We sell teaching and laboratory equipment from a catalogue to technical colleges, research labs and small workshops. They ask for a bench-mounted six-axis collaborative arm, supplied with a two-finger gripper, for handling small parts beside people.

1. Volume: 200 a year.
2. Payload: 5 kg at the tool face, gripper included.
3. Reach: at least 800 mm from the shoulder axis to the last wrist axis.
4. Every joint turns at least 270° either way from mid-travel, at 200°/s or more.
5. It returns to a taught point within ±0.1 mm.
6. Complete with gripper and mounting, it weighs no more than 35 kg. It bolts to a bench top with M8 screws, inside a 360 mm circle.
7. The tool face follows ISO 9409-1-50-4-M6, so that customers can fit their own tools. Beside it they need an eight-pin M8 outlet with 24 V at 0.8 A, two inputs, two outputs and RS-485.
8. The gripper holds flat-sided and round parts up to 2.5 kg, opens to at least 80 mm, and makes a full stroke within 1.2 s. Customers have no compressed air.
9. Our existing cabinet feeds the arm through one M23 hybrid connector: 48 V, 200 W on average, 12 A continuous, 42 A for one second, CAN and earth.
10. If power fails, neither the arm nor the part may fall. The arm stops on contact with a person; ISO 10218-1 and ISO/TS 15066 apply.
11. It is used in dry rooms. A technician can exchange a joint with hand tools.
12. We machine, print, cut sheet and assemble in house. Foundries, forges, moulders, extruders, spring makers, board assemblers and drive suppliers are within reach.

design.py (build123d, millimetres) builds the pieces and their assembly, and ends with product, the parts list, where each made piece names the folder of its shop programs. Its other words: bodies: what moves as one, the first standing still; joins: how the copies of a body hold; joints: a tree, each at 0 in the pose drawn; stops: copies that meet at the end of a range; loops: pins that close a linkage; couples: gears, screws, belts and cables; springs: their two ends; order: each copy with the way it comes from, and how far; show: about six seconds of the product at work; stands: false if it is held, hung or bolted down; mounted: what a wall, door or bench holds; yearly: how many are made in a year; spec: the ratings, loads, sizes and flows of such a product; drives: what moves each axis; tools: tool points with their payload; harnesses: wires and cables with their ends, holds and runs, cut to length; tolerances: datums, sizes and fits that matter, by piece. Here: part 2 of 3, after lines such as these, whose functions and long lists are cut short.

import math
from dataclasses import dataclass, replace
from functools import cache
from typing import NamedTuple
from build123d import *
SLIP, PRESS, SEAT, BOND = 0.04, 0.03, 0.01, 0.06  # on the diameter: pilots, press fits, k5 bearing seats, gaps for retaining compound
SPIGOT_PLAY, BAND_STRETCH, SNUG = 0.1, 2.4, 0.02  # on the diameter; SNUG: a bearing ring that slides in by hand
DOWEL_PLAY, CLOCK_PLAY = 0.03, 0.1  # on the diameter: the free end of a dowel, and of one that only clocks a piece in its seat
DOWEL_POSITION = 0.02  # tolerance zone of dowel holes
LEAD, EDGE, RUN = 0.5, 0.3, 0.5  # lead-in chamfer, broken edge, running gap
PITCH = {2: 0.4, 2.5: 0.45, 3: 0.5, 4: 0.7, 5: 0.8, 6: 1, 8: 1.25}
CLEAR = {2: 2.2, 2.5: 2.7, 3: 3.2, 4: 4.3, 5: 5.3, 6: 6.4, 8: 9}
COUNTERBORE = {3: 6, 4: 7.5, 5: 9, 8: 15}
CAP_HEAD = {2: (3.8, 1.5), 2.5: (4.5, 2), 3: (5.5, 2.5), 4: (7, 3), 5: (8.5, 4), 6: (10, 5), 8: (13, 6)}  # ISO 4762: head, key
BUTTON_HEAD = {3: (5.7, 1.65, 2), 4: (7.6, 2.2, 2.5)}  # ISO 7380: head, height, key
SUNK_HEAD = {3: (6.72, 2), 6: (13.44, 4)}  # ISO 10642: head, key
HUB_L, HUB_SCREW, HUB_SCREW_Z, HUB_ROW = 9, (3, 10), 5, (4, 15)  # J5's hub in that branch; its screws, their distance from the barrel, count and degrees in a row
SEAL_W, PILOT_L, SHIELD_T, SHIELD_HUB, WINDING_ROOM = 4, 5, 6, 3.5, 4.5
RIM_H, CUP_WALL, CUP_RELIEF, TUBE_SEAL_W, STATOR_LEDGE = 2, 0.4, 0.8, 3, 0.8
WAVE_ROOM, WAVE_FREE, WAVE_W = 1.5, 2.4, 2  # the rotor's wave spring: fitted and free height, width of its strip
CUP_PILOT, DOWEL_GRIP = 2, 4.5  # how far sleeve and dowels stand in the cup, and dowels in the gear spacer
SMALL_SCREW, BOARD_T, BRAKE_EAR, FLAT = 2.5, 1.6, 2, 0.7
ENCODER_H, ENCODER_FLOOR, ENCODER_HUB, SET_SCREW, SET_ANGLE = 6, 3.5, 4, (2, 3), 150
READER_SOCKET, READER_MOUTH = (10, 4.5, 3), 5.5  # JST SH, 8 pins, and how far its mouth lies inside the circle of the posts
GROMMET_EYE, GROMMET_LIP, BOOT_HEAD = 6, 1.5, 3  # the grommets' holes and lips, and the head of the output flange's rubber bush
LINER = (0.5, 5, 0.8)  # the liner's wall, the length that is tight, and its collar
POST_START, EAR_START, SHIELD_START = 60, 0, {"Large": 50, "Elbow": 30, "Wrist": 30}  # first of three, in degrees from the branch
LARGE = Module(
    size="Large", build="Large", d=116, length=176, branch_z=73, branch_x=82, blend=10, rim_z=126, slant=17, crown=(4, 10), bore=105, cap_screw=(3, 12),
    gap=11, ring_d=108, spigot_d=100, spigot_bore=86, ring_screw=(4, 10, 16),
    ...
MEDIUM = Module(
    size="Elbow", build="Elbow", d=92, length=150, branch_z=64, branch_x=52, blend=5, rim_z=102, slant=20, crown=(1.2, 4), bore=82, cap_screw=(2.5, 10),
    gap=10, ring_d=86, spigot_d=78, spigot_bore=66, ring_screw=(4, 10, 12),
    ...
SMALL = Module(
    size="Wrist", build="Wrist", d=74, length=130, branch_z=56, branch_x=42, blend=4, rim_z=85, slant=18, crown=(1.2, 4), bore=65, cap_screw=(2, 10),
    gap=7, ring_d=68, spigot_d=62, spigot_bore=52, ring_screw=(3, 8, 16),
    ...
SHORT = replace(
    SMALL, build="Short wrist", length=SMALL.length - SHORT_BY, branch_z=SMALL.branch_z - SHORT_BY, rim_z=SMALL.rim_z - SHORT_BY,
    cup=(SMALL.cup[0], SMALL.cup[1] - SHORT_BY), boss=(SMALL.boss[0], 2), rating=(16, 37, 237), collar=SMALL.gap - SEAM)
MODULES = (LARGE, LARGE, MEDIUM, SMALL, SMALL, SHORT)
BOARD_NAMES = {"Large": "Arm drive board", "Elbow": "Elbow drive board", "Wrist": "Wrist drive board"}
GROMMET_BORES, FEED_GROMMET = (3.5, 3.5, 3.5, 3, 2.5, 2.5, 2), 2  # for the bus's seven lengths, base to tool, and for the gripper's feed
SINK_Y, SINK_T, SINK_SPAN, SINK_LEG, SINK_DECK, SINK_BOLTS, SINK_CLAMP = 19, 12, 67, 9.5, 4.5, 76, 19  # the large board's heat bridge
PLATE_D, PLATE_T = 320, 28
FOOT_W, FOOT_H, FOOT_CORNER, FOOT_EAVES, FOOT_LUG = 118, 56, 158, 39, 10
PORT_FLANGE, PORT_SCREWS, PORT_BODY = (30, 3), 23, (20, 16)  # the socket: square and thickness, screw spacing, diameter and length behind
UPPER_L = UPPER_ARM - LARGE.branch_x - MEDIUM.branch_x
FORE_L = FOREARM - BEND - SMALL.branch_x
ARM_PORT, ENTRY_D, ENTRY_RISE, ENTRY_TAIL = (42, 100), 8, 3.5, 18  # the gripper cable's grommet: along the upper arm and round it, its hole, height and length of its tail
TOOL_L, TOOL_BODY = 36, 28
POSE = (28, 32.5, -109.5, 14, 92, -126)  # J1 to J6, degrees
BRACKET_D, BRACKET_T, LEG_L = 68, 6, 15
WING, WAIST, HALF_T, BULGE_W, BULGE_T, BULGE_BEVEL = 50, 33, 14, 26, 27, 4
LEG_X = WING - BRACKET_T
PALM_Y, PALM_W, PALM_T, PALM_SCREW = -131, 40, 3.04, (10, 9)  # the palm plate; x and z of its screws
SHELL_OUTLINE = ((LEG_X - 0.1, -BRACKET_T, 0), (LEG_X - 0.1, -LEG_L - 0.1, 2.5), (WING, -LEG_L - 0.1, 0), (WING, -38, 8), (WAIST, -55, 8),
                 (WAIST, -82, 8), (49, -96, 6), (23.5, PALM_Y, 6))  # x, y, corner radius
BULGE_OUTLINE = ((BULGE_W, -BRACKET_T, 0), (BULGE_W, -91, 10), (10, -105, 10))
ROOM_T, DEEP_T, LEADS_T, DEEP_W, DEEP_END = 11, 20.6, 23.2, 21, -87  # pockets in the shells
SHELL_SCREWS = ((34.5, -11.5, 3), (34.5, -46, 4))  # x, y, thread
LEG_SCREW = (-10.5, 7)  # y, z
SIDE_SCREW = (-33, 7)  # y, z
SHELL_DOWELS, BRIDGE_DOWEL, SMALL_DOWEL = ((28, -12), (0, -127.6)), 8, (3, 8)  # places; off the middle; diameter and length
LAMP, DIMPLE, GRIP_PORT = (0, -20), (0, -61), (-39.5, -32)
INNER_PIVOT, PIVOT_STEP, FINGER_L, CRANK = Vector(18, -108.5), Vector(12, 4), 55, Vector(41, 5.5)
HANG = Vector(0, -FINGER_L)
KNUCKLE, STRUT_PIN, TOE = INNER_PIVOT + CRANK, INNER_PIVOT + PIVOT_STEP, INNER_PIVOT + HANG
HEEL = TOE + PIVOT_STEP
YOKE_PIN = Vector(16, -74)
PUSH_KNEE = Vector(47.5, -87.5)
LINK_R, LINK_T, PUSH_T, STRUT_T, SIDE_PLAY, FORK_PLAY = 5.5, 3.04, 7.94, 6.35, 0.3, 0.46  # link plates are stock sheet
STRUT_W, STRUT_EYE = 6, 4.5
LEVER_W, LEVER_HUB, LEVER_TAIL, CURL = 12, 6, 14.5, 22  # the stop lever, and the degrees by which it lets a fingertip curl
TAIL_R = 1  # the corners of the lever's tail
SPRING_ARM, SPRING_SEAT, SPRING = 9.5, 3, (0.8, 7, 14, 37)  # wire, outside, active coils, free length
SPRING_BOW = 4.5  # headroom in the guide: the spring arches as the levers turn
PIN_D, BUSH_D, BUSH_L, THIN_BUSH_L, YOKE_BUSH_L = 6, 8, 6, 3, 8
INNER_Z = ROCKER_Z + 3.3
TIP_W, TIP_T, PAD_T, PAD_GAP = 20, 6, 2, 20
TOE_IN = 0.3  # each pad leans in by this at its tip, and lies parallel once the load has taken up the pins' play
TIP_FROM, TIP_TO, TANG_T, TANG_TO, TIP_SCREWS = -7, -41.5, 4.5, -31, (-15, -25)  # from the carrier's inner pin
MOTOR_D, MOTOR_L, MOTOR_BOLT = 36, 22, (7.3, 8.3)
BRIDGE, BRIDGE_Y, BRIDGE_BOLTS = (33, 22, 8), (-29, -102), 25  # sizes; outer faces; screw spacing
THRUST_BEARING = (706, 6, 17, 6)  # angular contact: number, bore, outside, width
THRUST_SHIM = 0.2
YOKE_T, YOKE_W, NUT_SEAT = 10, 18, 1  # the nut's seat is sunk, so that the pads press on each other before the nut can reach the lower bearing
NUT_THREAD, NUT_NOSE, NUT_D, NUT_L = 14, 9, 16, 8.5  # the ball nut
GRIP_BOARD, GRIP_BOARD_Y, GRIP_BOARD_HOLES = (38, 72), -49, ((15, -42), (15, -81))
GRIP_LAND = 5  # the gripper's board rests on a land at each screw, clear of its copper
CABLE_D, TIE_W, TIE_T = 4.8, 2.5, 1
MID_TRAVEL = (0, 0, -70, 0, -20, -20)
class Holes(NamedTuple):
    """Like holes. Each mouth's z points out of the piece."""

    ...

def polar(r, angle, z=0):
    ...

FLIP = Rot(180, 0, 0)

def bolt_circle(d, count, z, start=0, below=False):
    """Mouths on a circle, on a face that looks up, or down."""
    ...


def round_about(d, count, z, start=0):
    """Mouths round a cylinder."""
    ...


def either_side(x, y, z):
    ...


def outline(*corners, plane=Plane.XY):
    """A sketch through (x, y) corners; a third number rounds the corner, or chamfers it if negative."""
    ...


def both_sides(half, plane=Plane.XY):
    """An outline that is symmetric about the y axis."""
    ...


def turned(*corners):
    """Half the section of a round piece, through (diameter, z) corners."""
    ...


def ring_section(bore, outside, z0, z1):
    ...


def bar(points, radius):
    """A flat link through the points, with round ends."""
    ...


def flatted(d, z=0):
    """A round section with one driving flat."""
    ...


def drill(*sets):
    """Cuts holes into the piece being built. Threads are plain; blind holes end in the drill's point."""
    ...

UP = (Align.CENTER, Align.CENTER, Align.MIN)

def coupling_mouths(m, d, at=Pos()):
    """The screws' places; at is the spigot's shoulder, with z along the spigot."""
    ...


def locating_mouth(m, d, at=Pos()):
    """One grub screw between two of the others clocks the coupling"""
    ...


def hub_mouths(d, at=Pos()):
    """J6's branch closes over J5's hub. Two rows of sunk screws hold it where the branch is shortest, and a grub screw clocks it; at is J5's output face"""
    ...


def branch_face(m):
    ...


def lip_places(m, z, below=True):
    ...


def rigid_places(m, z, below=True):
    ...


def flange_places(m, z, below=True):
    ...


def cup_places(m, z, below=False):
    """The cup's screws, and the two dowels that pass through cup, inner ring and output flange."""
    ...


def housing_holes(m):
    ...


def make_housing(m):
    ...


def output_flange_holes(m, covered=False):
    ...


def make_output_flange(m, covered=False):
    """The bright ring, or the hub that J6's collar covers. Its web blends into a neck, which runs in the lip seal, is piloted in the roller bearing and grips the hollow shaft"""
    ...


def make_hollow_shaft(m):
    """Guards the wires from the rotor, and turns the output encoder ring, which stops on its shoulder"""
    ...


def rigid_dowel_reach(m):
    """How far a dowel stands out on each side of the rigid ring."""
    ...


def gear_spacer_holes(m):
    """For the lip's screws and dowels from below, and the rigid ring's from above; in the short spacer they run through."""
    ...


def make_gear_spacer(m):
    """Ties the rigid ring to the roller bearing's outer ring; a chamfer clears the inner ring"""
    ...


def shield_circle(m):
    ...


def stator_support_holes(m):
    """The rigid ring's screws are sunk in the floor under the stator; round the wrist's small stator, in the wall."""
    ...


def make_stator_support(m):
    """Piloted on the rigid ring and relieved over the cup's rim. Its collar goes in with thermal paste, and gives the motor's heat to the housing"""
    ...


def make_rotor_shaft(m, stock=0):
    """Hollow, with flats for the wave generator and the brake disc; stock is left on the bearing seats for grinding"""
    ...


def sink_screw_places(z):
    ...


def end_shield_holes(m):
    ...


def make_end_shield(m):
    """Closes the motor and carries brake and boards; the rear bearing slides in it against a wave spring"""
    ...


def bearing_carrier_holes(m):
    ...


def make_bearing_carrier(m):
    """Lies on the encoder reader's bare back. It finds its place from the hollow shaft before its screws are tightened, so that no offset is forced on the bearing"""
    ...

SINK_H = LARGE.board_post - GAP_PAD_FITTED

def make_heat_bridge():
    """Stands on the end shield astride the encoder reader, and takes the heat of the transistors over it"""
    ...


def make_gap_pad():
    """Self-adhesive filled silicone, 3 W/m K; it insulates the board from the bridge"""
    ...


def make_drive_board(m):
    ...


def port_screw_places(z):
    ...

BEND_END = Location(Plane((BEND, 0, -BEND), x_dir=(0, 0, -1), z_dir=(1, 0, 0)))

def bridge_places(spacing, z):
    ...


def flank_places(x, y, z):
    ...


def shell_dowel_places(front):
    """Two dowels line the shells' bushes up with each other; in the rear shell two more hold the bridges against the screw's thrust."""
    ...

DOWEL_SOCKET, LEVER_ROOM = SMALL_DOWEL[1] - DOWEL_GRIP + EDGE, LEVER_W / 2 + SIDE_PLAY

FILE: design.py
def shell_holes(front):
    inward = lambda places: [p * FLIP for p in places]
    holes = [Holes(inward(either_side(INNER_PIVOT.X, INNER_PIVOT.Y, LEVER_ROOM)), BUSH_D, HALF_T - LEVER_ROOM, "reamed", True), Holes(flank_places(LEG_X - 0.1, *LEG_SCREW), 3, 4.8, "tapped"),
             Holes(flank_places(WING, *SIDE_SCREW), 3, 4.5, "tapped", True), Holes([Pos(PALM_SCREW[0], PALM_Y, PALM_SCREW[1]) * Rot(90, 0, 0)], 3, 7, "tapped")]
    if front:
        return holes + [*(Holes(inward(either_side(x, y, 0)), CLEAR[d], HALF_T, through=True) for x, y, d in SHELL_SCREWS),
                        Holes(shell_dowel_places(True), SMALL_DOWEL[0] + DOWEL_PLAY, DOWEL_SOCKET, "reamed"),
                        Holes(inward([p for x, y in GRIP_BOARD_HOLES for p in either_side(x, y, DEEP_T)]), 2, 3.2, "tapped"), Holes([Pos(*DIMPLE, BULGE_T)], 4, 0.5),
                        Holes([Pos(*LAMP, BULGE_T)], 5, BULGE_T - LEADS_T, "reamed", True), Holes([Pos(*GRIP_PORT, HALF_T)], 8, HALF_T - ROOM_T, "tapped", True, fine=0.5)]
    pins = shell_dowel_places(False)
    return holes + [*(Holes(inward(either_side(x, y, 0)), d, 8, "tapped") for x, y, d in SHELL_SCREWS), Holes(inward(bridge_places(BRIDGE_BOLTS, ROOM_T)), 3, 7.5, "tapped"),
                    *(Holes(level, SMALL_DOWEL[0] - PRESS, DOWEL_GRIP, "reamed") for level in (pins[:2], pins[2:]))]


@cache
def shell_body():
    """What the two shells share; they part at z = 0."""
    with BuildPart() as p:
        extrude(both_sides(SHELL_OUTLINE), HALF_T)
        extrude(both_sides(BULGE_OUTLINE), BULGE_T)
        chamfer([e for e in p.edges().group_by(Axis.Z)[-1] if e.center().Y < -BRACKET_T - 1], BULGE_BEVEL)
        room = ((DEEP_W, 0), (DEEP_W, -19, 2), (46, -19, 3.5), (46, -39.5, 6), (28, -39.5, 2), (28, -92, 4), (19, -98, 2), (19, -102.5, 3.3))
        extrude(both_sides(room), ROOM_T, mode=Mode.SUBTRACT)
        slot = ((21, -41.7), (60, -69), (60, -118), (39, -97), (21, -93))  # the push links' way out
        extrude(both_sides(slot), (PUSH_T + FORK_PLAY) / 2, mode=Mode.SUBTRACT)
        roof, floor = STRUT_PIN.Y + STRUT_EYE, INNER_PIVOT.Y - LEVER_TAIL - 1.2  # the stop lever rests against the roof of its pocket
        tail = INNER_PIVOT + Vector(TAIL_R - LEVER_HUB, TAIL_R - LEVER_TAIL).rotate(Axis.Z, -CURL)
        wall = round(tail.X - TAIL_R, 1)  # at full curl the lever's tail stops on this wall
        pocket = outline((wall, roof), (36, roof, 6), (56, -114), (56, -140), (19, -140), (19, floor, 1), (wall, floor, 3.3))
        extrude([*pocket.faces(), *pocket.mirror(Plane.YZ).faces()], LEVER_ROOM, dir=(0, 0, 1), mode=Mode.SUBTRACT)
        with Locations((0, INNER_PIVOT.Y - SPRING_ARM + SPRING_BOW / 2)):  # the spring's guide
            Box(INNER_PIVOT.X, SPRING[1] + 0.6 + SPRING_BOW, SPRING[1] + 0.6, mode=Mode.SUBTRACT)
    return p.part


@cache
def make_front_shell():
    (x, upper), (_, lower) = GRIP_BOARD_HOLES
    side, land = GRIP_BOARD[0] / 2 + 1, GRIP_LAND / 2
    relief = ((side, -14, 3.5), (side, upper + land, 3.5), (x - land, upper + land, 1.5), (x - land, upper - land, 1.5), (side, upper - land, 3.5),
              (side, lower + land, 3.5), (x - land, lower + land, 1.5), (x - land, DEEP_END + 3, 3.5))
    with BuildPart() as p:
        add(shell_body())
        extrude(both_sides(((DEEP_W, 0), (DEEP_W, DEEP_END, 4))), DEEP_T, mode=Mode.SUBTRACT)  # motor and board
        extrude(both_sides(relief), LEADS_T, mode=Mode.SUBTRACT)  # under the board
        drill(*shell_holes(True))
    return p.part


@cache
def make_rear_shell():
    with BuildPart() as p:
        add(shell_body())
        extrude(both_sides(((DEEP_W, 0), (DEEP_W, BRIDGE_Y[0] - 0.5, 4))), DEEP_T, mode=Mode.SUBTRACT)  # motor
        extrude(both_sides(((DEEP_W, -38, 4), (DEEP_W, DEEP_END, 4))), DEEP_T, mode=Mode.SUBTRACT)  # lightening pocket
        drill(*shell_holes(False))
    return p.part


def motor_screw_places(z):
    return [Pos(*MOTOR_BOLT, z), Pos(-MOTOR_BOLT[0], -MOTOR_BOLT[1], z)]


def bridge_holes():
    w, d, t = BRIDGE
    return [Holes([Pos(0, 0, t)], THRUST_BEARING[2] - 3, t, through=True), Holes(motor_screw_places(t), CLEAR[SMALL_SCREW], t, through=True),
            Holes([p * Rot(-90, 0, 0) for p in either_side(BRIDGE_BOLTS / 2, d / 2, t / 2)], CLEAR[3], d, through=True, head=(COUNTERBORE[3], 3.2)),
            Holes([Pos(BRIDGE_DOWEL, -d / 2, t / 2) * Rot(90, 0, 0)], SMALL_DOWEL[0], DOWEL_SOCKET, "reamed")]


@cache
def make_bearing_bridge():
    """Holds one bearing of the ball screw; the upper one also carries the motor"""
    seat, top, floor = THRUST_BEARING[2] - SEAT, BRIDGE[2], BRIDGE[2] - THRUST_BEARING[3] - THRUST_SHIM
    with BuildPart() as p:
        with BuildSketch():
            RectangleRounded(*BRIDGE[:2], 1)
        extrude(amount=top)
        revolve(turned((0, floor), (seat, floor), (seat, top - EDGE), (seat + 2 * EDGE, top), (0, top)), mode=Mode.SUBTRACT)
        drill(*bridge_holes())
    return p.part


def yoke_holes():
    return [Holes([Pos(0, 0, YOKE_T / 2 - NUT_SEAT)], NUT_THREAD, YOKE_T - NUT_SEAT, "tapped", True, fine=1),
            Holes([p * Rot(-90, 0, 0) for p in either_side(YOKE_PIN.X, YOKE_W / 2, 0)], 4 - PRESS, YOKE_W, "reamed", True)]


@cache
def make_yoke():
    """Screwed onto the ball nut with thread locker, forked for the push links"""
    with BuildPart() as p:
        with BuildSketch():
            RectangleRounded(2 * YOKE_PIN.X + 10, YOKE_W, 1)
            with GridLocations(2 * YOKE_PIN.X + 5, 0, 2, 1):
                RectangleRounded(20, PUSH_T + FORK_PLAY, 2.5, mode=Mode.SUBTRACT)
        extrude(amount=YOKE_T / 2, both=True)
        with BuildSketch(Plane.XY.offset(YOKE_T / 2)):
            Rectangle(NUT_D + 2, YOKE_W)
        extrude(amount=-NUT_SEAT, mode=Mode.SUBTRACT)
        drill(*yoke_holes())
    return p.part


PUSH_PATH = (Vector(), PUSH_KNEE - YOKE_PIN, KNUCKLE - YOKE_PIN)


def eyes(points, d, t):
    return [Holes([Pos(p.X, p.Y, t) for p in points], d, t, "reamed", True)]


def push_link_holes():
    return eyes(PUSH_PATH[:1], 6, PUSH_T) + eyes(PUSH_PATH[2:], BUSH_D, PUSH_T)


@cache
def make_push_link():
    with BuildPart() as p:
        extrude(bar(PUSH_PATH, LINK_R), PUSH_T)
        drill(*push_link_holes())
    return p.part


def rocker_holes():
    return eyes((Vector(),), BUSH_D, LINK_T) + eyes((CRANK,), 4.1, LINK_T)


@cache
def make_rocker():
    """The crank: it swings on the inner link's pin, and carries the knuckle."""
    with BuildPart() as p:
        extrude(bar((Vector(), CRANK), LINK_R), LINK_T)
        drill(*rocker_holes())
    return p.part


def strut_holes():
    return eyes((Vector(),), 6, STRUT_T) + eyes((HANG,), BUSH_D, STRUT_T)


@cache
def make_strut():
    """With the inner link it makes the parallelogram that keeps the pad upright."""
    with BuildPart() as p:
        with BuildSketch() as side:
            add(bar((Vector(), HANG), STRUT_W / 2))
            Circle(STRUT_EYE)
            with Locations(HANG):
                Circle(LINK_R)
            fillet([v for v in side.vertices() if abs(abs(v.X) - STRUT_W / 2) < 0.01], 3)
        extrude(amount=STRUT_T)
        drill(*strut_holes())
    return p.part


def fork(plane, middle, length, width, radius, reach):
    """What the cutter takes out between two cheeks."""
    with BuildPart() as p:
        with BuildSketch(plane):
            with Locations(middle):
                RectangleRounded(length, width, radius)
        extrude(amount=reach, both=True)
    return p.part


def stop_lever_holes():
    return eyes((Vector(),), BUSH_D, LEVER_W) + eyes((PIVOT_STEP,), 4 - PRESS, LEVER_W)


def stop_lever_fork():
    return fork(Plane.XZ, (PIVOT_STEP.X + 3.6, LEVER_W / 2), 20, STRUT_T + FORK_PLAY, 2.5, LEVER_TAIL)


SPRING_L, SPRING_MOUTH = 2 * (INNER_PIVOT.X - LEVER_HUB + SPRING_SEAT), Pos(-LEVER_HUB, -SPRING_ARM, LEVER_W / 2) * Rot(0, -90, 0)


@cache
def make_stop_lever():
    """Carries the strut's upper pin. A pinch presses it on its stop; work that meets the inner links draws it off, and the fingertip curls round"""
    end, top = PIVOT_STEP.X + STRUT_EYE, PIVOT_STEP.Y + STRUT_EYE
    with BuildPart() as p:
        extrude(outline((-LEVER_HUB, 4.5, 5), (7, top, 3), (end, top, 4), (end, 0, 4), (3, -7, 4.5), (1, -LEVER_TAIL, TAIL_R), (-LEVER_HUB, -LEVER_TAIL, TAIL_R)), LEVER_W)
        add(stop_lever_fork(), mode=Mode.SUBTRACT)
        with Locations(SPRING_MOUTH):
            Cylinder(SPRING[1] / 2 + 0.25, 2 * SPRING_SEAT, mode=Mode.SUBTRACT)
        drill(*stop_lever_holes())
    return p.part


@cache
def make_finger_spring():
    """Between the tails of both stop levers"""
    with BuildPart() as p:
        revolve(ring_section(SPRING[1] - 2 * SPRING[0], SPRING[1], 0, SPRING_L))
    return p.part


def palm_plate_holes():
    return [Holes([Pos(side * PALM_SCREW[0], side * PALM_SCREW[1], PALM_T) for side in (1, -1)], CLEAR[3], PALM_T, through=True, sink=SUNK_HEAD[3][0])]


@cache
def make_palm_plate():
    with BuildPart() as p:
        with BuildSketch():
            RectangleRounded(PALM_W, 2 * HALF_T, 1)
        extrude(amount=PALM_T)
        drill(*palm_plate_holes())
    return p.part


def inner_link_holes():
    return eyes((Vector(), HANG), 4.1, LINK_T)


@cache
def make_inner_link():
    with BuildPart() as p:
        extrude(bar((Vector(), HANG), LINK_R), LINK_T)
        drill(*inner_link_holes())
    return p.part


COUPLER_L, COUPLER_W, COUPLER_NECK = (HEEL - KNUCKLE).length, 2 * INNER_Z, 14


def coupler_holes():
    return eyes((Vector(),), BUSH_D, COUPLER_W) + eyes((Vector(COUPLER_L, 0),), PIN_D, COUPLER_W)


def coupler_forks():
    """Room for the push link, for carrier and strut, and on both faces for the rockers."""
    gap, rebate = TIP_W + FORK_PLAY, INNER_Z - HALF_T - 0.1
    cuts = ((0, INNER_Z), 22, gap), ((COUPLER_L, INNER_Z), 46, gap), *(((0, z), 2 * COUPLER_NECK + 7, 2 * rebate) for z in (0, COUPLER_W))
    with BuildPart() as p:
        add([fork(Plane.XZ, *cut, 3.3, LINK_R + 1) for cut in cuts])
    return p.part


@cache
def make_coupler():
    """The outer link, from the knuckle to the carrier's heel."""
    with BuildPart() as p:
        with BuildSketch():
            Circle(LINK_R)
            with Locations((COUPLER_L, 0)):
                Circle(LINK_R - 0.5)
            make_hull()
        extrude(amount=COUPLER_W)
        add(coupler_forks(), mode=Mode.SUBTRACT)
        drill(*coupler_holes())
    return p.part


def tip_screw_places(x):
    return [Pos(x, y, TIP_W / 2) * Rot(0, 90, 0) for y in TIP_SCREWS]


def carrier_holes():
    return eyes((Vector(), PIVOT_STEP), BUSH_D, TIP_W) + [Holes(tip_screw_places(TANG_T), CLEAR[3], TANG_T, through=True, sink=SUNK_HEAD[3][0])]


def carrier_fork():
    with BuildPart() as p:
        with Locations((0, PIVOT_STEP.Y - LINK_R - 3, TIP_W / 2)):
            Box(3 * TIP_W, TIP_W, STRUT_T + FORK_PLAY, align=(Align.CENTER, Align.MIN, Align.CENTER))
    return p.part


@cache
def make_fingertip_carrier():
    with BuildPart() as p:
        with BuildSketch() as side:
            add(bar((Vector(), PIVOT_STEP), LINK_R + 0.5))
            add(outline((0, 0), (0, TANG_TO), (TANG_T, TANG_TO, -1.5), (TANG_T, 0)))
            fillet(side.vertices().sort_by_distance((TANG_T, -5, 0))[0], 4)
            fillet(side.vertices().sort_by_distance((0, -6, 0))[0], 3)
        extrude(amount=TIP_W)
        add(carrier_fork(), mode=Mode.SUBTRACT)
        drill(*carrier_holes())
    return p.part


def fingertip_holes():
    return [Holes(tip_screw_places(0), 3, TIP_T + TOE_IN, "tapped", True)]


@cache
def make_fingertip():
    with BuildPart() as p:
        extrude(outline((0, TIP_FROM, -2), (-TIP_T, TIP_FROM), (-TIP_T - TOE_IN, TIP_TO), (0, TIP_TO, 2)), TIP_W)
        drill(*fingertip_holes())
    return p.part


@cache
def make_finger_pad():
    with BuildPart() as p:
        with BuildSketch():
            RectangleRounded(TIP_W, TIP_FROM - TIP_TO, 3)
        extrude(amount=PAD_T)
    return p.part


def pin_holes(half):
    return [Holes([Pos(0, 0, half), FLIP * Pos(0, 0, half)], 4, 6.5, "tapped")]


@cache
def make_pivot_pin(half):
    """Clamped between two link plates by its end screws; it turns in bushes."""
    with BuildPart() as p:
        Cylinder((PIN_D - SLIP) / 2, 2 * half)
        chamfer(p.edges().filter_by(GeomType.CIRCLE), 0.2)
        drill(*pin_holes(half))
    return p.part


@cache
def make_gripper_board():
    with BuildPart() as p:
        with BuildSketch():
            RectangleRounded(*GRIP_BOARD, 3)
            with Locations(*(p for x, y in GRIP_BOARD_HOLES for p in either_side(x, y - GRIP_BOARD_Y, 0))):
                Circle(CLEAR[2] / 2, mode=Mode.SUBTRACT)
        extrude(amount=BOARD_T)
    return p.part


# ---------------------------------------------------------------- bought parts
def hex_socket(key, top, depth):
    with BuildSketch(Plane.XY.offset(top)) as sketch:
        RegularPolygon(key / 2, 6, major_radius=False)
    extrude(sketch.sketch, -depth, mode=Mode.SUBTRACT)


@cache
def make_screw(standard, d, length):
    shank = ((0, -length), (d, -length, -0.12 * d))
    with BuildPart() as p:
        if standard in ("ISO4762", "DIN7984"):
            (head, key), high = CAP_HEAD[d], d if standard == "ISO4762" else 0.7 * d
            revolve(turned(*shank, (d, 0), (head, 0), (head, high, -0.1 * d), (0, high)))
            hex_socket(key, high, 0.55 * d)
        elif standard == "ISO7380":
            head, high, key = BUTTON_HEAD[d]
            revolve(turned(*shank, (d, 0), (head, 0), (head, 0.15 * high), (0.9 * head, 0.42 * high), (0.42 * head, high), (0, high)))
            hex_socket(key, high, 0.6 * high)
        elif standard == "ISO10642":
            head, key = SUNK_HEAD[d]
            revolve(turned(*shank, (d, (d - head) / 2), (head, 0), (0, 0)))
            hex_socket(key, 0, 0.44 * d)
        else:
            revolve(turned(*shank, (d, 0), (0, 0)))
            hex_socket(d / 2, 0, d / 2)
    return p.part


@cache
def make_ring(bore, outside, width):
    """A bush, sleeve or spacer."""
    with BuildPart() as p:
        revolve(turned((bore, 0, -0.2), (outside, 0, -0.2), (outside, width, -0.2), (bore, width, -0.2)))
    return p.part


@cache
def make_dowel(d, length):
    with BuildPart() as p:
        revolve(turned((0, 0), (d, 0, -d / 10), (d, length, -d / 10), (0, length)))
    return p.part


@cache
def make_diamond_pin(d, length):
    """Its round shank is pressed in; its head is a sliding fit, and is relieved along x, toward the other pin."""
    head = d - DOWEL_PLAY
    with BuildPart() as p:
        revolve(turned((0, 0), (d, 0, -d / 10), (d, DOWEL_GRIP), (head, DOWEL_GRIP), (head, length, -d / 10), (0, length)))
        with BuildSketch(Plane.XY.offset(DOWEL_GRIP)):
            Circle(d)
            Polygon((0.4 * d, 0), (0, 0.7 * d), (-0.4 * d, 0), (0, -0.7 * d), align=None, mode=Mode.SUBTRACT)
        extrude(amount=length, mode=Mode.SUBTRACT)
    return p.part


@cache
def make_round(*corners):
    """A plain round fitting."""
    with BuildPart() as p:
        revolve(turned(*corners))
    return p.part


@cache
def make_o_ring(bore, cord):
    with BuildPart() as p:
        Torus((bore + cord) / 2, cord / 2)
    return p.part


@cache
def make_race(bore, outside, width, inner):
    """A ball bearing's ring."""
    play, middle = 0.2 * (not inner), width / 2
    d, land, bead, half = bore if inner else outside, round(bore + 0.32 * (outside - bore), 1) + play, 0.5, width / 5 + play / 2
    with BuildPart() as p:
        revolve(turned((d, 0, -0.2), (land, 0, -0.2), (land, middle - half), (land + bead, middle - half), (land + bead, middle + half), (land, middle + half), (land, width, -0.2), (d, width, -0.2)))
    return p.part


@cache
def make_wave_spring(seat, thick):
    """Three waves. It is bought WAVE_FREE high, and drawn squeezed, with its crests just into the end shield."""
    rise = WAVE_ROOM + 0.2 - thick
    with BuildPart() as p:
        for start in range(0, 360, 60):
            for angle in range(start, start + 61, 10):
                with BuildSketch(Plane(polar((seat - WAVE_W) / 2 - EDGE, angle, thick / 2 + rise * math.sin(math.radians(1.5 * angle)) ** 2), polar(1, angle), polar(1, angle - 90))):
                    Rectangle(WAVE_W, thick)
            loft()
    return p.part


@cache
def make_tube_seal(bore, outside):
    """A light single lip, which faces the gear's grease."""
    with BuildPart() as p:
        revolve(turned((bore, 0.4), (bore + 1.2, 0.4), (bore + 2, 2), (outside - 1.4, 2), (outside - 1.4, 0), (outside, 0), (outside, TUBE_SEAL_W, -EDGE), (bore + 1, TUBE_SEAL_W), (bore, 1)))
    return p.part


@cache
def make_lip_seal(bore, outside):
    with BuildPart() as p:
        revolve(turned((bore + 1.5, 0), (outside, 0), (outside, SEAL_W), (outside - 2, SEAL_W), (outside - 2, 1.2), (bore + 3, 1.2), (bore + 2, 3.4), (bore, 3.4), (bore, 2.4)))
    return p.part


def roller_holes(m, inner):
    d, width = m.bolt[0], m.roller[2]
    screws, dowels = cup_places(m, width) if inner else lip_places(m, width, False)
    pinned = Holes(dowels, d - SNUG, width, "reamed", True)
    if not inner:
        return [Holes(screws, CLEAR[d], width, through=True), pinned]
    return [Holes(screws, m.cup_bolt[0], width, "tapped", True), Holes(flange_places(m, 0), m.flange_bolt[0], width, "tapped", True), pinned]


@cache
def make_roller_ring(m, inner):
    """The rollers run in the vee between the two rings."""
    bore, outside, width = m.roller
    split_d = m.seal[1] - (1.2 if inner else 0.8)
    vee = ((split_d, 0), (split_d, width / 2 - 2.5), (split_d + 5, width / 2), (split_d, width / 2 + 2.5), (split_d, width))
    with BuildPart() as p:
        side, edge = (bore, EDGE) if inner else (outside, LEAD)
        revolve(turned(*vee, (side, width, -edge), (side, 0, -edge)))
        drill(*roller_holes(m, inner))
    return p.part


@cache
def make_flexspline(m):
    d, top, (boss, thick), bore = m.cup[0], m.cup[1] + m.rigid[1], m.boss, m.roller[0] + SNUG
    screws, dowels = cup_places(m, thick)
    with BuildPart() as p:
        revolve(turned((bore, 0, -EDGE), (boss, 0), (boss, 1), (d, 1, 1), (d, top), (d - 2 * CUP_WALL, top), (d - 2 * CUP_WALL, 1 + CUP_WALL, 0.6), (boss, 1 + CUP_WALL), (boss, thick), (bore, thick)))
        drill(Holes(screws, CLEAR[m.cup_bolt[0]], thick, through=True), Holes(dowels, m.bolt[0], thick, through=True))
    return p.part


@cache
def make_rigid_ring(m):
    d, width, (screws, dowels) = m.bolt[0], m.rigid[1], rigid_places(m, 0)
    with BuildPart() as p:
        revolve(turned((m.cup[0] + 0.2, 0), (m.rigid[0] - SLIP, 0, -EDGE), (m.rigid[0] - SLIP, width, -EDGE), (m.cup[0] + 0.2, width)))
        drill(Holes(screws, CLEAR[d], width, through=True), Holes(dowels, d, width, through=True))
    return p.part


@cache
def make_wave_generator(m):
    d, w = m.cup[0] - 2 * CUP_WALL - 0.2, m.rigid[1]
    with BuildPart() as p:
        revolve(turned((0, 0), (d, 0, -EDGE), (d, w - RUN, -EDGE), (m.front[1] + 3, w - RUN), (m.front[1] + 3, w), (0, w)))
        revolve(ring_section(0.8 * d, 0.94 * d, 0, 1), mode=Mode.SUBTRACT)
        extrude(flatted(m.cam_seat), w, mode=Mode.SUBTRACT)
        revolve(turned((0, w - EDGE), (m.cam_seat, w - EDGE), (m.cam_seat + 2 * EDGE, w), (0, w)), mode=Mode.SUBTRACT)
    return p.part


@cache
def make_stator(m):
    """A stack of 18 teeth, each with its coil."""
    outside, bore, stack = m.motor[0], m.motor[1] + 1, m.motor[3]
    near, far = bore / 2 + 0.8, outside / 2 - 2.4
    with BuildPart() as p:
        add(make_ring(bore, outside, stack))
        with BuildSketch(Plane.XY.offset(-3)):
            with PolarLocations(0, 18, 90):
                add(outline((near, -0.15 * near), (far, -0.15 * far), (far, 0.15 * far), (near, 0.15 * near)))
        extrude(amount=stack + 6)
    return p.part


@cache
def make_brake(m):
    """Pressure plate, room for the disc, and the coil with its sprung armature."""
    d, high = m.brake[:2]
    with BuildPart() as p:
        Cylinder(d / 2, high, align=UP)
        with BuildSketch():
            with PolarLocations(m.ear_r - 3, 3, EAR_START):
                SlotCenterToCenter(6, 5.6)
        extrude(amount=BRAKE_EAR)
        revolve(turned((0, 0), (m.brake_seat + 6, 0), (m.brake_seat + 6, 1.5), (d - 3, 1.5), (d - 3, 3.7), (m.brake_seat + 6, 3.7), (m.brake_seat + 6, high), (0, high)), mode=Mode.SUBTRACT)
        drill(Holes(bolt_circle(2 * m.ear_r, 3, BRAKE_EAR, EAR_START), CLEAR[SMALL_SCREW], BRAKE_EAR, through=True))
    return p.part


@cache
def make_brake_disc(m):
    """It slides on the shaft's flat, so that the armature clamps it against the pressure plate and both faces brake."""
    hub, d = m.brake_seat + 4.5, m.brake[0] - 4.5
    with BuildPart() as p:
        revolve(turned((0, 0), (hub, 0), (hub, 1.6), (d, 1.6), (d, 3.6), (hub, 3.6), (hub, 8), (0, 8)))
        extrude(flatted(m.brake_seat), 8, mode=Mode.SUBTRACT)
    return p.part

def encoder_hub(m, of_motor):
    """Bore and outside of a ring's hub, and the height of its set screw."""
    return (m.encoder_seat, m.brake[0], ENCODER_FLOOR / 2) if of_motor else (m.tube_seat, m.tube_seat + 2 * SET_SCREW[1], ENCODER_H + ENCODER_HUB / 2)


def encoder_holes(m, of_motor):
    bore, hub, z = encoder_hub(m, of_motor)
    return [Holes(round_about(hub, 1, z, SET_ANGLE), SET_SCREW[0], (hub - bore) / 2 + EDGE, "tapped", True)]


@cache
def make_encoder_ring(m, of_motor):
    """The output's ring lies inside the motor's, with their tracks level; its hub ends in a journal."""
    (bore, hub, _), track, low, top = encoder_hub(m, of_motor), m.brake[0], ENCODER_FLOOR + RUN, ENCODER_H + ENCODER_HUB
    with BuildPart() as p:
        if of_motor:
            revolve(turned((bore, 0, -EDGE), (track, 0), (track, ENCODER_H), (track - 9, ENCODER_H), (track - 9, ENCODER_FLOOR), (bore, ENCODER_FLOOR)))
        else:
            journal, end = m.steady[1] - SEAT, m.tube_l - m.encoder_z
            revolve(turned((bore, low), (track - 11, low), (track - 11, ENCODER_H), (hub, ENCODER_H), (hub, top, -EDGE), (journal, top), (journal, end, -EDGE), (bore, end)))
        drill(*encoder_holes(m, of_motor))
    return p.part


@cache
def make_encoder_reader(m):
    """A ring board with a read head over each magnetic ring."""
    with BuildPart() as p:
        revolve(ring_section(encoder_hub(m, False)[1] + 1.5, 2 * m.ear_r + 5, 0, BOARD_T))
        with PolarLocations(m.post_r, 3, POST_START):
            Cylinder(3.2, BOARD_T, align=UP, mode=Mode.SUBTRACT)
        with Locations((0, m.brake[0] / 2 - 2.5, -1), (0, 7 - m.brake[0] / 2, -1)):
            Box(5, 2.6, 1, align=UP)
        with Locations((0, READER_MOUTH - m.ear_r + READER_SOCKET[1] / 2, BOARD_T)):
            Box(*READER_SOCKET, align=UP)
        drill(Holes(bolt_circle(2 * m.ear_r, 3, BOARD_T, EAR_START), CLEAR[SMALL_SCREW], BOARD_T, through=True))
    return p.part


@cache
def make_grommet(bore):
    eye, lip, low, high = GROMMET_EYE, GROMMET_EYE + 2 * GROMMET_LIP, -GROMMET_LIP, BOARD_T + GROMMET_LIP
    with BuildPart() as p:
        revolve(turned((bore, low, LEAD), (lip, low, 1), (lip, 0), (eye, 0), (eye, BOARD_T), (lip, BOARD_T), (lip, high, 1), (bore, high, LEAD)))
    return p.part


@cache
def make_boot(bore, hole, length):
    """A slit rubber bush. Its hollow neck is squeezed in the output flange, and its head grips the wires."""
    head, neck = hole + 2 * GROMMET_LIP, hole + 0.3
    with BuildPart() as p:
        revolve(turned((bore, -BOOT_HEAD, LEAD), (head, -BOOT_HEAD, 2), (head, 0), (neck, 0), (neck, length, -EDGE), (hole - 3, length), (hole - 3, 0), (bore, 0, LEAD)))
    return p.part


def post_holes(length):
    return [Holes([Pos(0, 0, length)], SMALL_SCREW, 6, "tapped")]


@cache
def make_post(length):
    with BuildPart() as p:
        with BuildSketch():
            RegularPolygon(2.25, 6, major_radius=False, rotation=30)
        extrude(amount=length)
        revolve(ring_section(0, SMALL_SCREW, -5.5, 0))
        drill(*post_holes(length))
    return p.part


def gripper_motor_holes():
    return [Holes(motor_screw_places(0), SMALL_SCREW, 5, "tapped")]


@cache
def make_gripper_motor():
    with BuildPart() as p:
        revolve(turned((10.4, 0), (MOTOR_D, 0, -LEAD), (MOTOR_D, -MOTOR_L, -1), (0, -MOTOR_L), (0, -16), (26.4, -16), (26.4, -7), (10.4, -7)))
        drill(*gripper_motor_holes())
    return p.part


@cache
def make_gripper_rotor():
    with BuildPart() as p:
        revolve(turned((0, -RUN), (10, -RUN), (10, -7.2), (26, -7.2), (26, -15.8), (0, -15.8)))
        extrude(flatted(5), -14, mode=Mode.SUBTRACT)
    return p.part


@cache
def make_ball_screw():
    """Its ends come machined: two bearing journals and a flatted drive end."""
    span, journal = BRIDGE_Y[0] - BRIDGE_Y[1], THRUST_BEARING[1] + SEAT / 2
    with BuildPart() as p:
        revolve(turned((0, 1), (journal, 1), (journal, BRIDGE[2]), (8, BRIDGE[2]), (8, span - BRIDGE[2]), (journal, span - BRIDGE[2]), (journal, span - 1.5, -EDGE), (0, span - 1.5)))
        extrude(flatted(5, 1), -14)
    return p.part


@cache
def make_socket(thread, length, nose, high):
    """A panel socket: thread below the wall's face, then a hexagon and the nose that takes the plug."""
    with BuildPart() as p:
        revolve(turned((0, -length), (thread, -length), (thread, 1), (nose - 1, 1), (nose, 2), (nose, high, -EDGE), (nose - 2, high), (nose - 2, 4), (0, 4)))
        with BuildSketch():
            RegularPolygon(thread / 2 + 1.5, 6, major_radius=False)
        extrude(amount=2.5)
    return p.part


@cache
def make_base_socket():
    with BuildPart() as p:
        revolve(turned((0, -PORT_BODY[1]), (PORT_BODY[0], -PORT_BODY[1], -LEAD), (PORT_BODY[0], 1), (23, 1), (23, 24, -EDGE), (21, 24), (21, 4), (0, 4)))
        with BuildSketch():
            RectangleRounded(PORT_FLANGE[0], PORT_FLANGE[0], 3.5)
        extrude(amount=PORT_FLANGE[1])
        drill(Holes(port_screw_places(PORT_FLANGE[1]), CLEAR[3], PORT_FLANGE[1], through=True))
    return p.part


@cache
def make_gland_nut():
    with BuildPart() as p:
        revolve(turned((20, 70), (31, 70, -2), (31, 92, -3), (12, 92), (12, 82), (20, 82)))
        with BuildSketch():
            RegularPolygon(14, 6, major_radius=False)
        extrude(amount=92, mode=Mode.INTERSECT)
    return p.part


PLUG_RISE, PLUG_TAIL, PLUG_NECK = 16, 15, 10.5
JACKET_GRIP = 14  # how deep the cable's jacket lies in the tails of plug and grommet


def jacket_seat(tail):
    with BuildPart() as p:
        revolve(ring_section(0, CABLE_D, tail - JACKET_GRIP, tail))
    return p.part


@cache
def make_angled_plug():
    """An M8 plug; its cable leaves along +y."""
    with BuildPart() as p:
        revolve(turned((0, 4), (5.8, 4), (5.8, PLUG_NECK), (10, PLUG_NECK), (10, PLUG_RISE + 5.5, 2), (0, PLUG_RISE + 5.5)))
        with Locations(Pos(0, 0, PLUG_RISE) * Rot(-90, 0, 0)):
            Cone(4.8, 3.6, PLUG_TAIL, align=UP)
            add(jacket_seat(PLUG_TAIL), mode=Mode.SUBTRACT)
    return p.part


@cache
def make_cable_tie(d, head):
    """Round a tube and the cable that lies on its +x side."""
    reach = (d + CABLE_D) / 2
    touch = math.degrees(math.acos((d - CABLE_D) / 2 / reach))
    with BuildPart() as p:
        with BuildSketch():
            for more, mode in ((TIE_T, Mode.ADD), (0, Mode.SUBTRACT)):
                tube = [polar(d / 2 + more, a) for a in (touch, 180, -touch)]
                cable = [polar(CABLE_D / 2 + more, a) + Vector(reach, 0) for a in (-touch, 0, touch)]
                with BuildLine():
                    ThreePointArc(*tube)
                    Line(tube[2], cable[0])
                    ThreePointArc(*cable)
                    Line(cable[2], tube[0])
                make_face(mode=mode)
            with Locations(Rot(0, 0, head) * Pos(d / 2 + 2, 0)):
                Rectangle(3.5, 4.5)
        extrude(amount=TIE_W / 2, both=True)
    return p.part


@cache
def make_cable_grommet():
    """It lies flat on the tube. The cable leaves along +y, and its cores go on inside"""
    with BuildPart() as p:
        revolve(turned((0, -7), (ENTRY_D + 0.3, -7, -LEAD), (ENTRY_D + 0.3, 0), (ENTRY_D + 2, 0), (ENTRY_D + 2, 2 * ENTRY_RISE + LEAD, 2), (0, 2 * ENTRY_RISE + LEAD)))
        with Locations(Pos(0, 0, ENTRY_RISE) * Rot(-90, 0, 0)):
            Cone(ENTRY_RISE - 0.1, CABLE_D / 2 + LEAD, ENTRY_TAIL, align=UP)
            add(jacket_seat(ENTRY_TAIL), mode=Mode.SUBTRACT)
    return p.part


# ---------------------------------------------------------------- the parts list: every copy with its place, body, joins and step of assembly
PIECES, SHAPES, PLACES = {}, {}, {}
BODIES, JOINS, ORDER = {"base": []}, [], []
JOINTS, COUPLES, DRIVES, LOOPS, STOPS, SPRINGS = [], [], [], [], [], []
ALU, HARD_ALU, CAST_ALU = "aluminium 6061-T6", "aluminium 7075-T6", "aluminium A356"
ORANGE, BLACK, BRIGHT = "#e8622a paint", "black anodised", "aluminium"


def point(frame, x=0, y=0, z=0):
    return [round(v, 3) for v in (frame * Pos(x, y, z)).position]


def way(frame, x=0, y=0, z=1):
    return [round(v, 6) for v in (frame * Pos(x, y, z)).position - frame.position]


def threads(holes):
    return [{"male": False, "d": h.d, "pitch": h.pitch, "from": point(p), "to": point(p, z=-h.depth)} for h in holes if h.kind == "tapped" for p in h.mouths]


def axial_thread(d, pitch, z0, z1, male=True):
    return [{"male": male, "d": d, "pitch": pitch, "from": [0, 0, z0], "to": [0, 0, z1]}]


def made(name, maker, args, material, finish, holes=(), **more):
    SHAPES[name] = (maker, args)
    PIECES[name] = {"folder": name.lower().replace(" ", "_"), "material": material, "finish": finish, **({"threads": threads(holes)} if threads(holes) else {}), **more}
    return name


def bought(name, maker, args, sold_as, **more):
    SHAPES[name] = (maker, args)
    PIECES[name] = {"bought": sold_as, **more}
    return name


def place(piece, at, body):
    PLACES.setdefault(piece, []).append(at)
    copy = f"{piece}-{len(PLACES[piece])}"
    BODIES.setdefault(body, []).append(copy)
    return copy


def step(steps, copies, frame, side=1, travel=60):
    steps.append({"put": copies, "from": way(frame, z=side), "travel": travel})


def fit(steps, piece, at, body, side=1, travel=60, join=None):
    """Places one copy that comes along its own z."""
    copy = place(piece, at, body)
    step(steps, [copy], at, side, travel)
    if join:
        JOINS.append([copy, *join])
    return copy


def group(steps, name, own_steps, frame, side=1, travel=60):
    steps.append({"group": name, "steps": own_steps})
    step(steps, ["@" + name], frame, side, travel)


def screw_in(steps, standard, d, length, frame, mouths, body, black=False, way_in=12):
    """Black screws are of class 12.9, the others of A2-70. Those through the PC-ABS caps have a dry nylon patch, as liquid locker cracks that plastic.
    The rest go in with thread locker, which is listed as no join"""
    kind = {"ISO4762": "Cap screw", "DIN7984": "Low cap screw", "ISO7380": "Button screw", "ISO10642": "Countersunk screw", "ISO4026": "Set screw" if black else "Locating screw"}[standard]
    more = {"material": "bolt steel 23MnB4", "threads": axial_thread(d, PITCH[d], 0, -length)} if standard == "DIN7984" else {}
    name = bought(f"{kind} M{d:g}x{length:g}" + " black" * black, make_screw, (standard, d, length), f"{standard} M{d:g}x{length:g}", finish="blackened steel" if black else "stainless steel", **more)
    by_way = {}
    for at in (frame * p for p in mouths):
        by_way.setdefault(tuple(way(at)), []).append(place(name, at, body))
    steps += [{"put": copies, "from": list(side), "travel": length + way_in} for side, copies in by_way.items()]
    return steps[-1]["put"][-1]


def dowels_in(steps, d, length, frame, ends, body, *pressed_into):
    """Each end is where a dowel's leading end comes to lie; it comes along that place's z."""
    pins = [place(bought(f"Dowel {d}x{length}", make_dowel, (d, length), f"ISO2338 {d}x{length}"), frame * p, body) for p in ends]
    step(steps, pins, frame * ends[0], travel=length + 12)
    JOINS.extend([pin, copy, "press"] for pin in pins for copy in pressed_into)
    return pins


def posts_in(steps, length, frame, mouths, body):
    name = bought(f"Post M2.5x{length}", make_post, (length,), f"hexagon standoff M2.5 x {length}, male-female", material="brass C360", finish="nickel",
                  threads=threads(post_holes(length)) + axial_thread(SMALL_SCREW, PITCH[SMALL_SCREW], 0, -5.5))
    step(steps, [place(name, frame * p, body) for p in mouths], frame)


def couple(m, shoulder, body):
    """Screws a coupling ring to the spigot in it."""
    screw_in(ORDER, "ISO4026", 3, 8, shoulder, locating_mouth(m, m.ring_d), body)
    screw_in(ORDER, "ISO7380", *m.ring_screw[:2], shoulder, coupling_mouths(m, m.ring_d), body)


def couple_hub(m, out, body):
    """Screws a branch's collar to the hub in it."""
    screws, grub = hub_mouths(m.d)
    screw_in(ORDER, "ISO4026", 3, 8, out, grub, body)
    screw_in(ORDER, "ISO10642", *HUB_SCREW, out, screws, body)


def ball_bearing(steps, sizes, at, inner_body, outer_body, side=1, travel=60):
    number, bore, outside, width = sizes
    listed = number in (6802, 6804, 6805)
    kind = f"angular contact ball bearing {number} C" if sizes is THRUST_BEARING else f"sealed ball bearing {number}-2RS"
    sold_as = f"BEARING {number}" if listed else f"{kind}, {bore} x {outside} x {width}"
    more = {} if listed else {"material": "bearing steel 100Cr6", "finish": "steel"}
    inner = place(bought(f"Bearing {number} inner ring", make_race, (bore, outside, width, True), sold_as, **more), at, inner_body)
    outer = place(bought(f"Bearing {number} outer ring", make_race, (bore, outside, width, False), sold_as, **more), at, outer_body)
    step(steps, [inner, outer], at, side, travel)
    return inner, outer


def grommet_in(steps, bore, at, body, from_edge=False):
    name = bought(f"Grommet {bore:g}x{GROMMET_EYE}", make_grommet, (bore,), f"slit rubber grommet, {bore:g} mm bore, for a {GROMMET_EYE} mm hole", material="rubber EPDM", finish="black rubber")
    step(steps, [place(name, at, body)], at * Rot(0, 90 * from_edge, 0), travel=20)
    return steps[-1]["put"][0]


TOLERANCES = {}


def close_holes(piece, datums, mouths):
    """States the position of a piece's dowel holes."""
    TOLERANCES[piece] = {"general": "ISO 2768-mK", "datums": datums, "features": [{"at": point(p, z=-2), "size": "H7", "position": DOWEL_POSITION} for p in mouths]}


def bus_through(n, branch=False):
    """Which length of the bus, counted from 0 at the base, passes joint n's hollow shaft, or its branch."""
    return n if (n <= 2) == branch else n - 1


def joint_module(n, m, house, out, body, out_body):
    """Lists joint n: house and out are the frames of its housing and its output. Gives its steps, and the copies that are wired."""
    s = SMALL if m is SHORT else m  # whose pieces it shares
    rotor_body, d, steps, core, drive, spindle, flange_steps, carrier_steps = f"J{n} rotor", m.bolt[0], [], [], [], [], [], []
    up = lambda z, frame=house: frame * Pos(0, 0, z)
    steel = {"material": "bearing steel 100Cr6", "finish": "steel"}
    gear = f"strain wave reducer set, size {m.gear[0]}, {m.gear[1]}:1, with dowel holes"
    motor = f"frameless brushless motor {m.motor[0]} x {m.motor[3]}, 48 V, {m.rating[0] if s is m else s.rating[0]} N m through its gear"
    roller = "crossed roller bearing {} x {} x {}, drilled for a size {} cup".format(*m.roller, m.gear[0])
    brake = f"spring-applied brake {m.brake[2]} N m, 48 V"
    encoder = f"dual magnetic ring encoder, absolute, {m.brake[0]} mm"

    # the output bearing is pinned to the spacer before any teeth are there, by a round dowel and a diamond pin
    long_dowel, short_dowel, sleeve_l = m.dowel_lengths
    spacer = fit(core, made(f"{m.build} gear spacer", make_gear_spacer, (m,), HARD_ALU, BRIGHT, gear_spacer_holes(m)), up(m.cup_z), body)
    first, second = lip_places(m, m.cup_z + DOWEL_GRIP)[1]
    diamond = bought(f"Diamond pin {d}x{long_dowel}", make_diamond_pin, (d, long_dowel), f"diamond locating pin {d} x {long_dowel}, press-fit shank, sliding head", **steel)
    pins = dowels_in(core, d, long_dowel, house, [first], body, spacer)
    fit(core, diamond, house * second * turn(180 / m.bolt[1]), body, travel=long_dowel + 12, join=(spacer, "press"))
    inner = place(bought(f"{s.size} roller bearing inner ring", make_roller_ring, (s, True), roller, grams=round(0.48 * m.grams[0]), threads=threads(roller_holes(s, True)), **steel), up(m.lip[1], out), out_body)
    outer = place(bought(f"{s.size} roller bearing outer ring", make_roller_ring, (s, False), roller, grams=round(0.52 * m.grams[0]), **steel), up(m.lip[1]), body)
    step(core, [inner, outer], house, -1)
    JOINS.extend([pin, outer, "press"] for pin in pins)
    sleeve = (m.tube_d + 0.5, m.roller[0] + SNUG, sleeve_l)  # it centres the cup on the inner ring
    fit(core, bought(f"Centring sleeve {m.roller[0]}", make_ring, sleeve, f"hollow dowel {m.roller[0]} m6 x {sleeve_l}", **steel), up(m.cup_z + CUP_PILOT - sleeve_l, out), out_body, join=(inner, "press"))
    dowels_in(core, d, long_dowel, out, cup_places(m, m.cup_z + CUP_PILOT - long_dowel)[1], out_body, inner)

    # the cup is screwed down, and the rigid ring is meshed with it by hand and in view; its dowels follow
    flexspline = fit(core, bought(f"{m.build} flexspline", make_flexspline, (m,), gear, material="alloy steel 42CrMo4", finish="steel"), up(m.cup_z, out), out_body)
    screw_in(core, "DIN7984" if m is SHORT else "ISO4762", *m.cup_bolt[:2], out, cup_places(m, m.cup_z + m.boss[1])[0], out_body, black=True, way_in=m.cup[1])
    fit(core, bought(f"{s.size} circular spline", make_rigid_ring, (s,), gear, grams=round(0.45 * m.grams[1]), material="ductile iron", finish="blackened steel"), up(m.rigid_z), body)
    dowels_in(core, d, short_dowel, house, rigid_places(m, m.rigid_z - rigid_dowel_reach(m), False)[1], body, spacer)

    # the rotor, in its support, with the wave generator on its nose: only the bearings' inner rings are tight
    support = fit(drive, made(f"{s.size} stator support", make_stator_support, (s,), ALU, BRIGHT, stator_support_holes(s)), up(m.support_z), body)
    shaft = fit(spindle, made(f"{s.size} rotor shaft", make_rotor_shaft, (s,), "alloy steel 42CrMo4", "blackened steel"), up(m.support_z), rotor_body)
    front = ball_bearing(spindle, m.front, up(m.support_z + RIM_H), rotor_body, body, -1)
    rotor = fit(spindle, bought(f"{s.size} rotor", make_ring, (m.motor[2], m.motor[1], m.motor[3]), motor, material="steel", finish="dark grey paint", grams=round(0.2 * m.grams[2])),
                up(m.stack_z), rotor_body, join=(shaft, "glue"))
    rear = ball_bearing(spindle, m.rear, up(m.shield_z - SHIELD_HUB), rotor_body, body)
    JOINS.extend([[front[0], shaft, "press"], [rear[0], shaft, "press"], [front[1], support, "glue"]])
    fit(spindle, bought(f"{s.size} rotor seal", make_tube_seal, m.tube_seal, "rotary shaft seal {} x {} x {}, without spring".format(*m.tube_seal, TUBE_SEAL_W), material="rubber NBR", finish="black rubber"),
        up(m.rigid_z), rotor_body, -1, join=(shaft, "press"))
    group(drive, f"J{n} rotor and bearings", spindle, house, travel=70)
    cam = fit(drive, bought(f"{s.size} wave generator", make_wave_generator, (s,), gear, grams=round(0.4 * m.grams[1]), **steel), up(m.rigid_z), rotor_body, -1, join=(shaft, "glue"))

    # the greased wave generator goes in last, by hand, while the rotor is turned; the support slides on its dowels.
    # The stator is not there yet to cog, so an off-centre mesh is felt as two tight places in a turn.
    group(core, f"J{n} wave generator and rotor", drive, house)
    screw_in(core, "ISO4762", d, m.bolt_lengths[1], house, rigid_places(m, m.support_z + m.rigid_seat, False)[0], body, black=True, way_in=m.support_l)
    stator = fit(core, bought(f"{s.size} stator", make_stator, (s,), motor, material="electrical steel M270-35A", finish="copper", grams=round(0.8 * m.grams[2])),
                 up(m.stack_z), body, travel=70, join=(support, "glue"))
    washer = f"wave spring washer for a {m.rear[2]} mm bearing, {m.wave[0]} thick, {WAVE_FREE} high, {m.wave[1]} N at {WAVE_ROOM}"
    fit(core, bought(f"Wave spring {m.rear[2]}", make_wave_spring, (m.rear[2], m.wave[0]), washer, material="spring steel", finish="blackened steel", flexible=True),
        up(m.shield_z - SHIELD_HUB + m.rear[3]), body)
    fit(core, made(f"{s.size} end shield", make_end_shield, (s,), ALU, BRIGHT, end_shield_holes(s)), up(m.shield_z), body)
    screw_in(core, "ISO4762", SMALL_SCREW, 10, house, bolt_circle(shield_circle(m), 3, m.brake_z, SHIELD_START[m.size]), body)

    # brake and motor encoder
    coil = place(bought(f"{s.size} brake", make_brake, (s,), brake, material="steel", finish="blackened steel", grams=round(0.88 * m.grams[3])), up(m.brake_z), body)
    disc = place(bought(f"{s.size} brake disc", make_brake_disc, (s,), brake, material="steel", finish="steel", grams=round(0.12 * m.grams[3])), up(m.brake_z), rotor_body)
    step(core, [coil, disc], house)

    def encoder_ring(into, of_motor, at, on):
        name, track = f"{s.size} {'motor' if of_motor else 'output'} encoder ring", m.brake[0] - 11 * (not of_motor)
        fit(into, bought(name, make_encoder_ring, (s, of_motor), f"magnetic encoder ring {track} mm, on a tapped hub", material="aluminium", finish="dark grey paint",
                         threads=threads(encoder_holes(s, of_motor))), at, on)
        bore, hub, z = encoder_hub(s, of_motor)
        screw_in(into, "ISO4026", *SET_SCREW, at, round_about(bore - SLIP + 2 * SET_SCREW[1], 1, z, SET_ANGLE), on, black=True, way_in=(hub - bore) / 2)

    posts_in(core, m.reader_post, house, bolt_circle(2 * m.ear_r, 3, m.brake_z + BRAKE_EAR, EAR_START), body)
    encoder_ring(core, True, up(m.encoder_z), rotor_body)

    # the cartridge goes into the housing until its dowels find the lip; seal and output flange close it
    housing = fit(steps, made(f"{m.build} housing", make_housing, (m,), CAST_ALU, ORANGE, housing_holes(m)), house, body)
    group(steps, f"J{n} cartridge", core, house, travel=m.length)
    screw_in(steps, "ISO4762", d, m.bolt_lengths[0], house, lip_places(m, m.lip[0] + d + 0.2)[0], body, black=True)
    fit(steps, bought(f"{s.size} lip seal", make_lip_seal, m.seal, "rotary shaft seal {} x {} x 4".format(*m.seal), material="rubber NBR", finish="black rubber"),
        up(m.lip[1] - SEAL_W - 1), body, -1, join=(housing, "press"))
    covered = any(following.collar for following in MODULES[n:n + 1])
    flange = fit(flange_steps, made(f"{s.size} output {'hub' if covered else 'flange'}", make_output_flange, (s, covered), HARD_ALU, BRIGHT, output_flange_holes(s, covered)), out, out_body)
    close_holes(flange.rsplit("-", 1)[0], [[0, m.seal[0] / 2 - 1, m.lip[1]], [0, (m.roller[0] - SLIP) / 2, m.lip[1] + PILOT_L / 2]], cup_places(m, m.lip[1])[1])
    tube = fit(flange_steps, made(f"{m.build} hollow shaft", make_hollow_shaft, (m,), "stainless steel 304", "stainless steel"), out, out_body, join=(flange, "press"))
    cord, gland = round(0.6 * (m.roller[0] - m.tube_d), 1), (m.lip[1] + PILOT_L + m.cup_z + CUP_PILOT - sleeve_l) / 2  # between pilot and sleeve
    fit(flange_steps, bought(f"O-ring {m.tube_d}x{cord}", make_o_ring, (m.tube_d, cord), f"ORING {m.tube_d}x{cord}"), up(gland, out), out_body, travel=m.length)
    group(steps, f"J{n} output flange", flange_steps, house, -1, m.length)
    screw_in(steps, "ISO4762", *m.flange_bolt, out, flange_places(m, -m.web), out_body, black=True)

    # output encoder, reader, the hollow shaft's bearing and the drive board; a liner keeps the wires off the hollow shaft
    encoder_ring(steps, False, up(m.encoder_z, out), out_body)
    wall, tight, collar = LINER
    neck, loose, way_through, end = m.tube_d - 2 + 3 * PRESS, m.tube_d - 2.2, m.tube_d - 2.2 - 2 * wall, RUN - m.tube_l
    liner = ((way_through, end), (loose, end), (loose, -tight - 1), (neck, -tight), (neck, 0), (m.tube_seat - 0.2, 0), (m.tube_seat - 0.2, collar), (way_through, collar, 0.7))
    fit(steps, bought(f"{m.build} shaft liner", make_round, liner, f"nylon liner tube with a collar, {-end:g} long, for a {m.tube_d - 2} mm bore", material="PA6", finish="white plastic"),
        up(m.tube_l, out), out_body, travel=m.length, join=(tube, "press"))
    reader = fit(steps, bought(f"{s.size} encoder reader", make_encoder_reader, (s,), "read heads of a " + encoder, material="FR4", finish="green plastic"), up(m.reader_z), body)
    carrier = fit(carrier_steps, made(f"{s.size} bearing carrier", make_bearing_carrier, (s,), ALU, BRIGHT), up(m.carrier_z), body)
    JOINS.append([ball_bearing(carrier_steps, m.steady, up(m.steady_z), out_body, body, -1)[1], carrier, "press"])
    group(steps, f"J{n} encoder bearing", carrier_steps, house)
    screw_in(steps, "ISO4762", SMALL_SCREW, 8, up(m.carrier_z), bearing_carrier_holes(m)[0].mouths, body)
    if m is LARGE:  # the smaller boards lose about a watt, which their brass posts take
        bridge = place(made("Heat bridge", make_heat_bridge, (), ALU, BRIGHT), house * Pos(0, SINK_Y + SINK_T / 2, m.brake_z) * Rot(90, 0, 0), body)
        step(steps, [bridge], house)
        screw_in(steps, "ISO4762", 3, 25, house, sink_screw_places(m.brake_z + SINK_CLAMP), body, black=True, way_in=25)
        fit(steps, made("Gap pad", make_gap_pad, (), "silicone", "grey plastic"), house * Pos(0, SINK_Y, m.brake_z + SINK_H), body, join=(bridge, "glue"))
    posts_in(steps, m.board_post, house, bolt_circle(2 * m.post_r, 3, m.brake_z, POST_START), body)
    board = fit(steps, made(BOARD_NAMES[m.size], make_drive_board, (s,), "FR4", "green plastic"), up(m.board_z), body)
    last = screw_in(steps, "ISO4762", SMALL_SCREW, 6, house, bolt_circle(2 * m.post_r, 3, m.board_z + BOARD_T, POST_START), body)

    # the bus is threaded through the hollow shaft on the bench, and gripped at both ends of it
    bore = GROMMET_BORES[bus_through(n)]
    grommet = grommet_in(steps, bore, up(m.board_z), body)
    boot = fit(steps, bought(f"Cable bush {bore:g}x{m.tube_d - 2}", make_boot, (bore, m.tube_d - 2, m.web), f"slit rubber cable bush, {bore:g} mm bore, for a {m.tube_d - 2} mm hole",
                             material="rubber EPDM", finish="black rubber"), up(-m.web, out), out_body, -1, 20, join=(flange, "press"))

    turns_housing = n <= 2  # base and shoulder stand on their output flanges
    parent, child = (out_body, body) if turns_housing else (body, out_body)
    JOINTS.append({"name": f"J{n}", "type": "hinge", "on": parent, "moves": child, "at": point(house), "axis": way(house), "range": [MID_TRAVEL[n - 1] - 360, MID_TRAVEL[n - 1] + 360]})
    JOINTS.append({"name": rotor_body, "type": "hinge", "on": body, "moves": rotor_body, "at": point(house, z=m.stack_z), "axis": way(house)})
    COUPLES.append({"follows": rotor_body, "drive": f"J{n}", "ratio": m.gear[1] if turns_housing else -m.gear[1], "between": [cam, flexspline], "unit": True})
    DRIVES.append({"joint": f"J{n}", "by": [stator, rotor], "rated": m.rating[0], "peak": m.rating[1], "speed": m.rating[2], "brake": True})
    return steps, {"board": board, "stator": stator, "brake": coil, "reader": reader, "grommet": grommet, "boot": boot, "last": last}


# The chain of frames, from the plate to the tool face.
turn = lambda angle: Rot(0, 0, angle)
BASE = turn(-POSE[0])
FOOT = BASE * Pos(0, 0, PLATE_T)
OUT1 = FOOT * Pos(0, 0, FOOT_H + LARGE.gap)
HOUSE1 = OUT1 * turn(POSE[0])
OUT2 = HOUSE1 * branch_face(LARGE) * Pos(0, 0, LARGE.gap)
HOUSE2 = OUT2 * turn(POSE[1])
UPPER = HOUSE2 * branch_face(LARGE)
HOUSE3 = UPPER * Pos(0, 0, UPPER_L) * FLIP * branch_face(MEDIUM).inverse()
OUT3 = HOUSE3 * turn(POSE[2])
ELBOW = OUT3 * Pos(0, 0, -MEDIUM.gap)
FORE = ELBOW * BEND_END
HOUSE4 = FORE * Pos(0, 0, FORE_L) * FLIP * branch_face(SMALL).inverse()
OUT4 = HOUSE4 * turn(POSE[3])
HOUSE5 = OUT4 * Pos(0, 0, -SMALL.gap) * branch_face(SMALL).inverse()
OUT5 = HOUSE5 * turn(POSE[4])
HOUSE6 = OUT5 * Pos(0, 0, -SMALL.gap) * branch_face(SHORT).inverse()
OUT6 = HOUSE6 * turn(POSE[5])
TOOL = OUT6 * Pos(0, 0, -SMALL.gap)
TOOL_FACE = TOOL * Pos(0, 0, -TOOL_L)
HAND = TOOL_FACE * Rot(90, 0, 0)
HOUSES, OUTS = (HOUSE1, HOUSE2, HOUSE3, HOUSE4, HOUSE5, HOUSE6), (OUT1, OUT2, OUT3, OUT4, OUT5, OUT6)
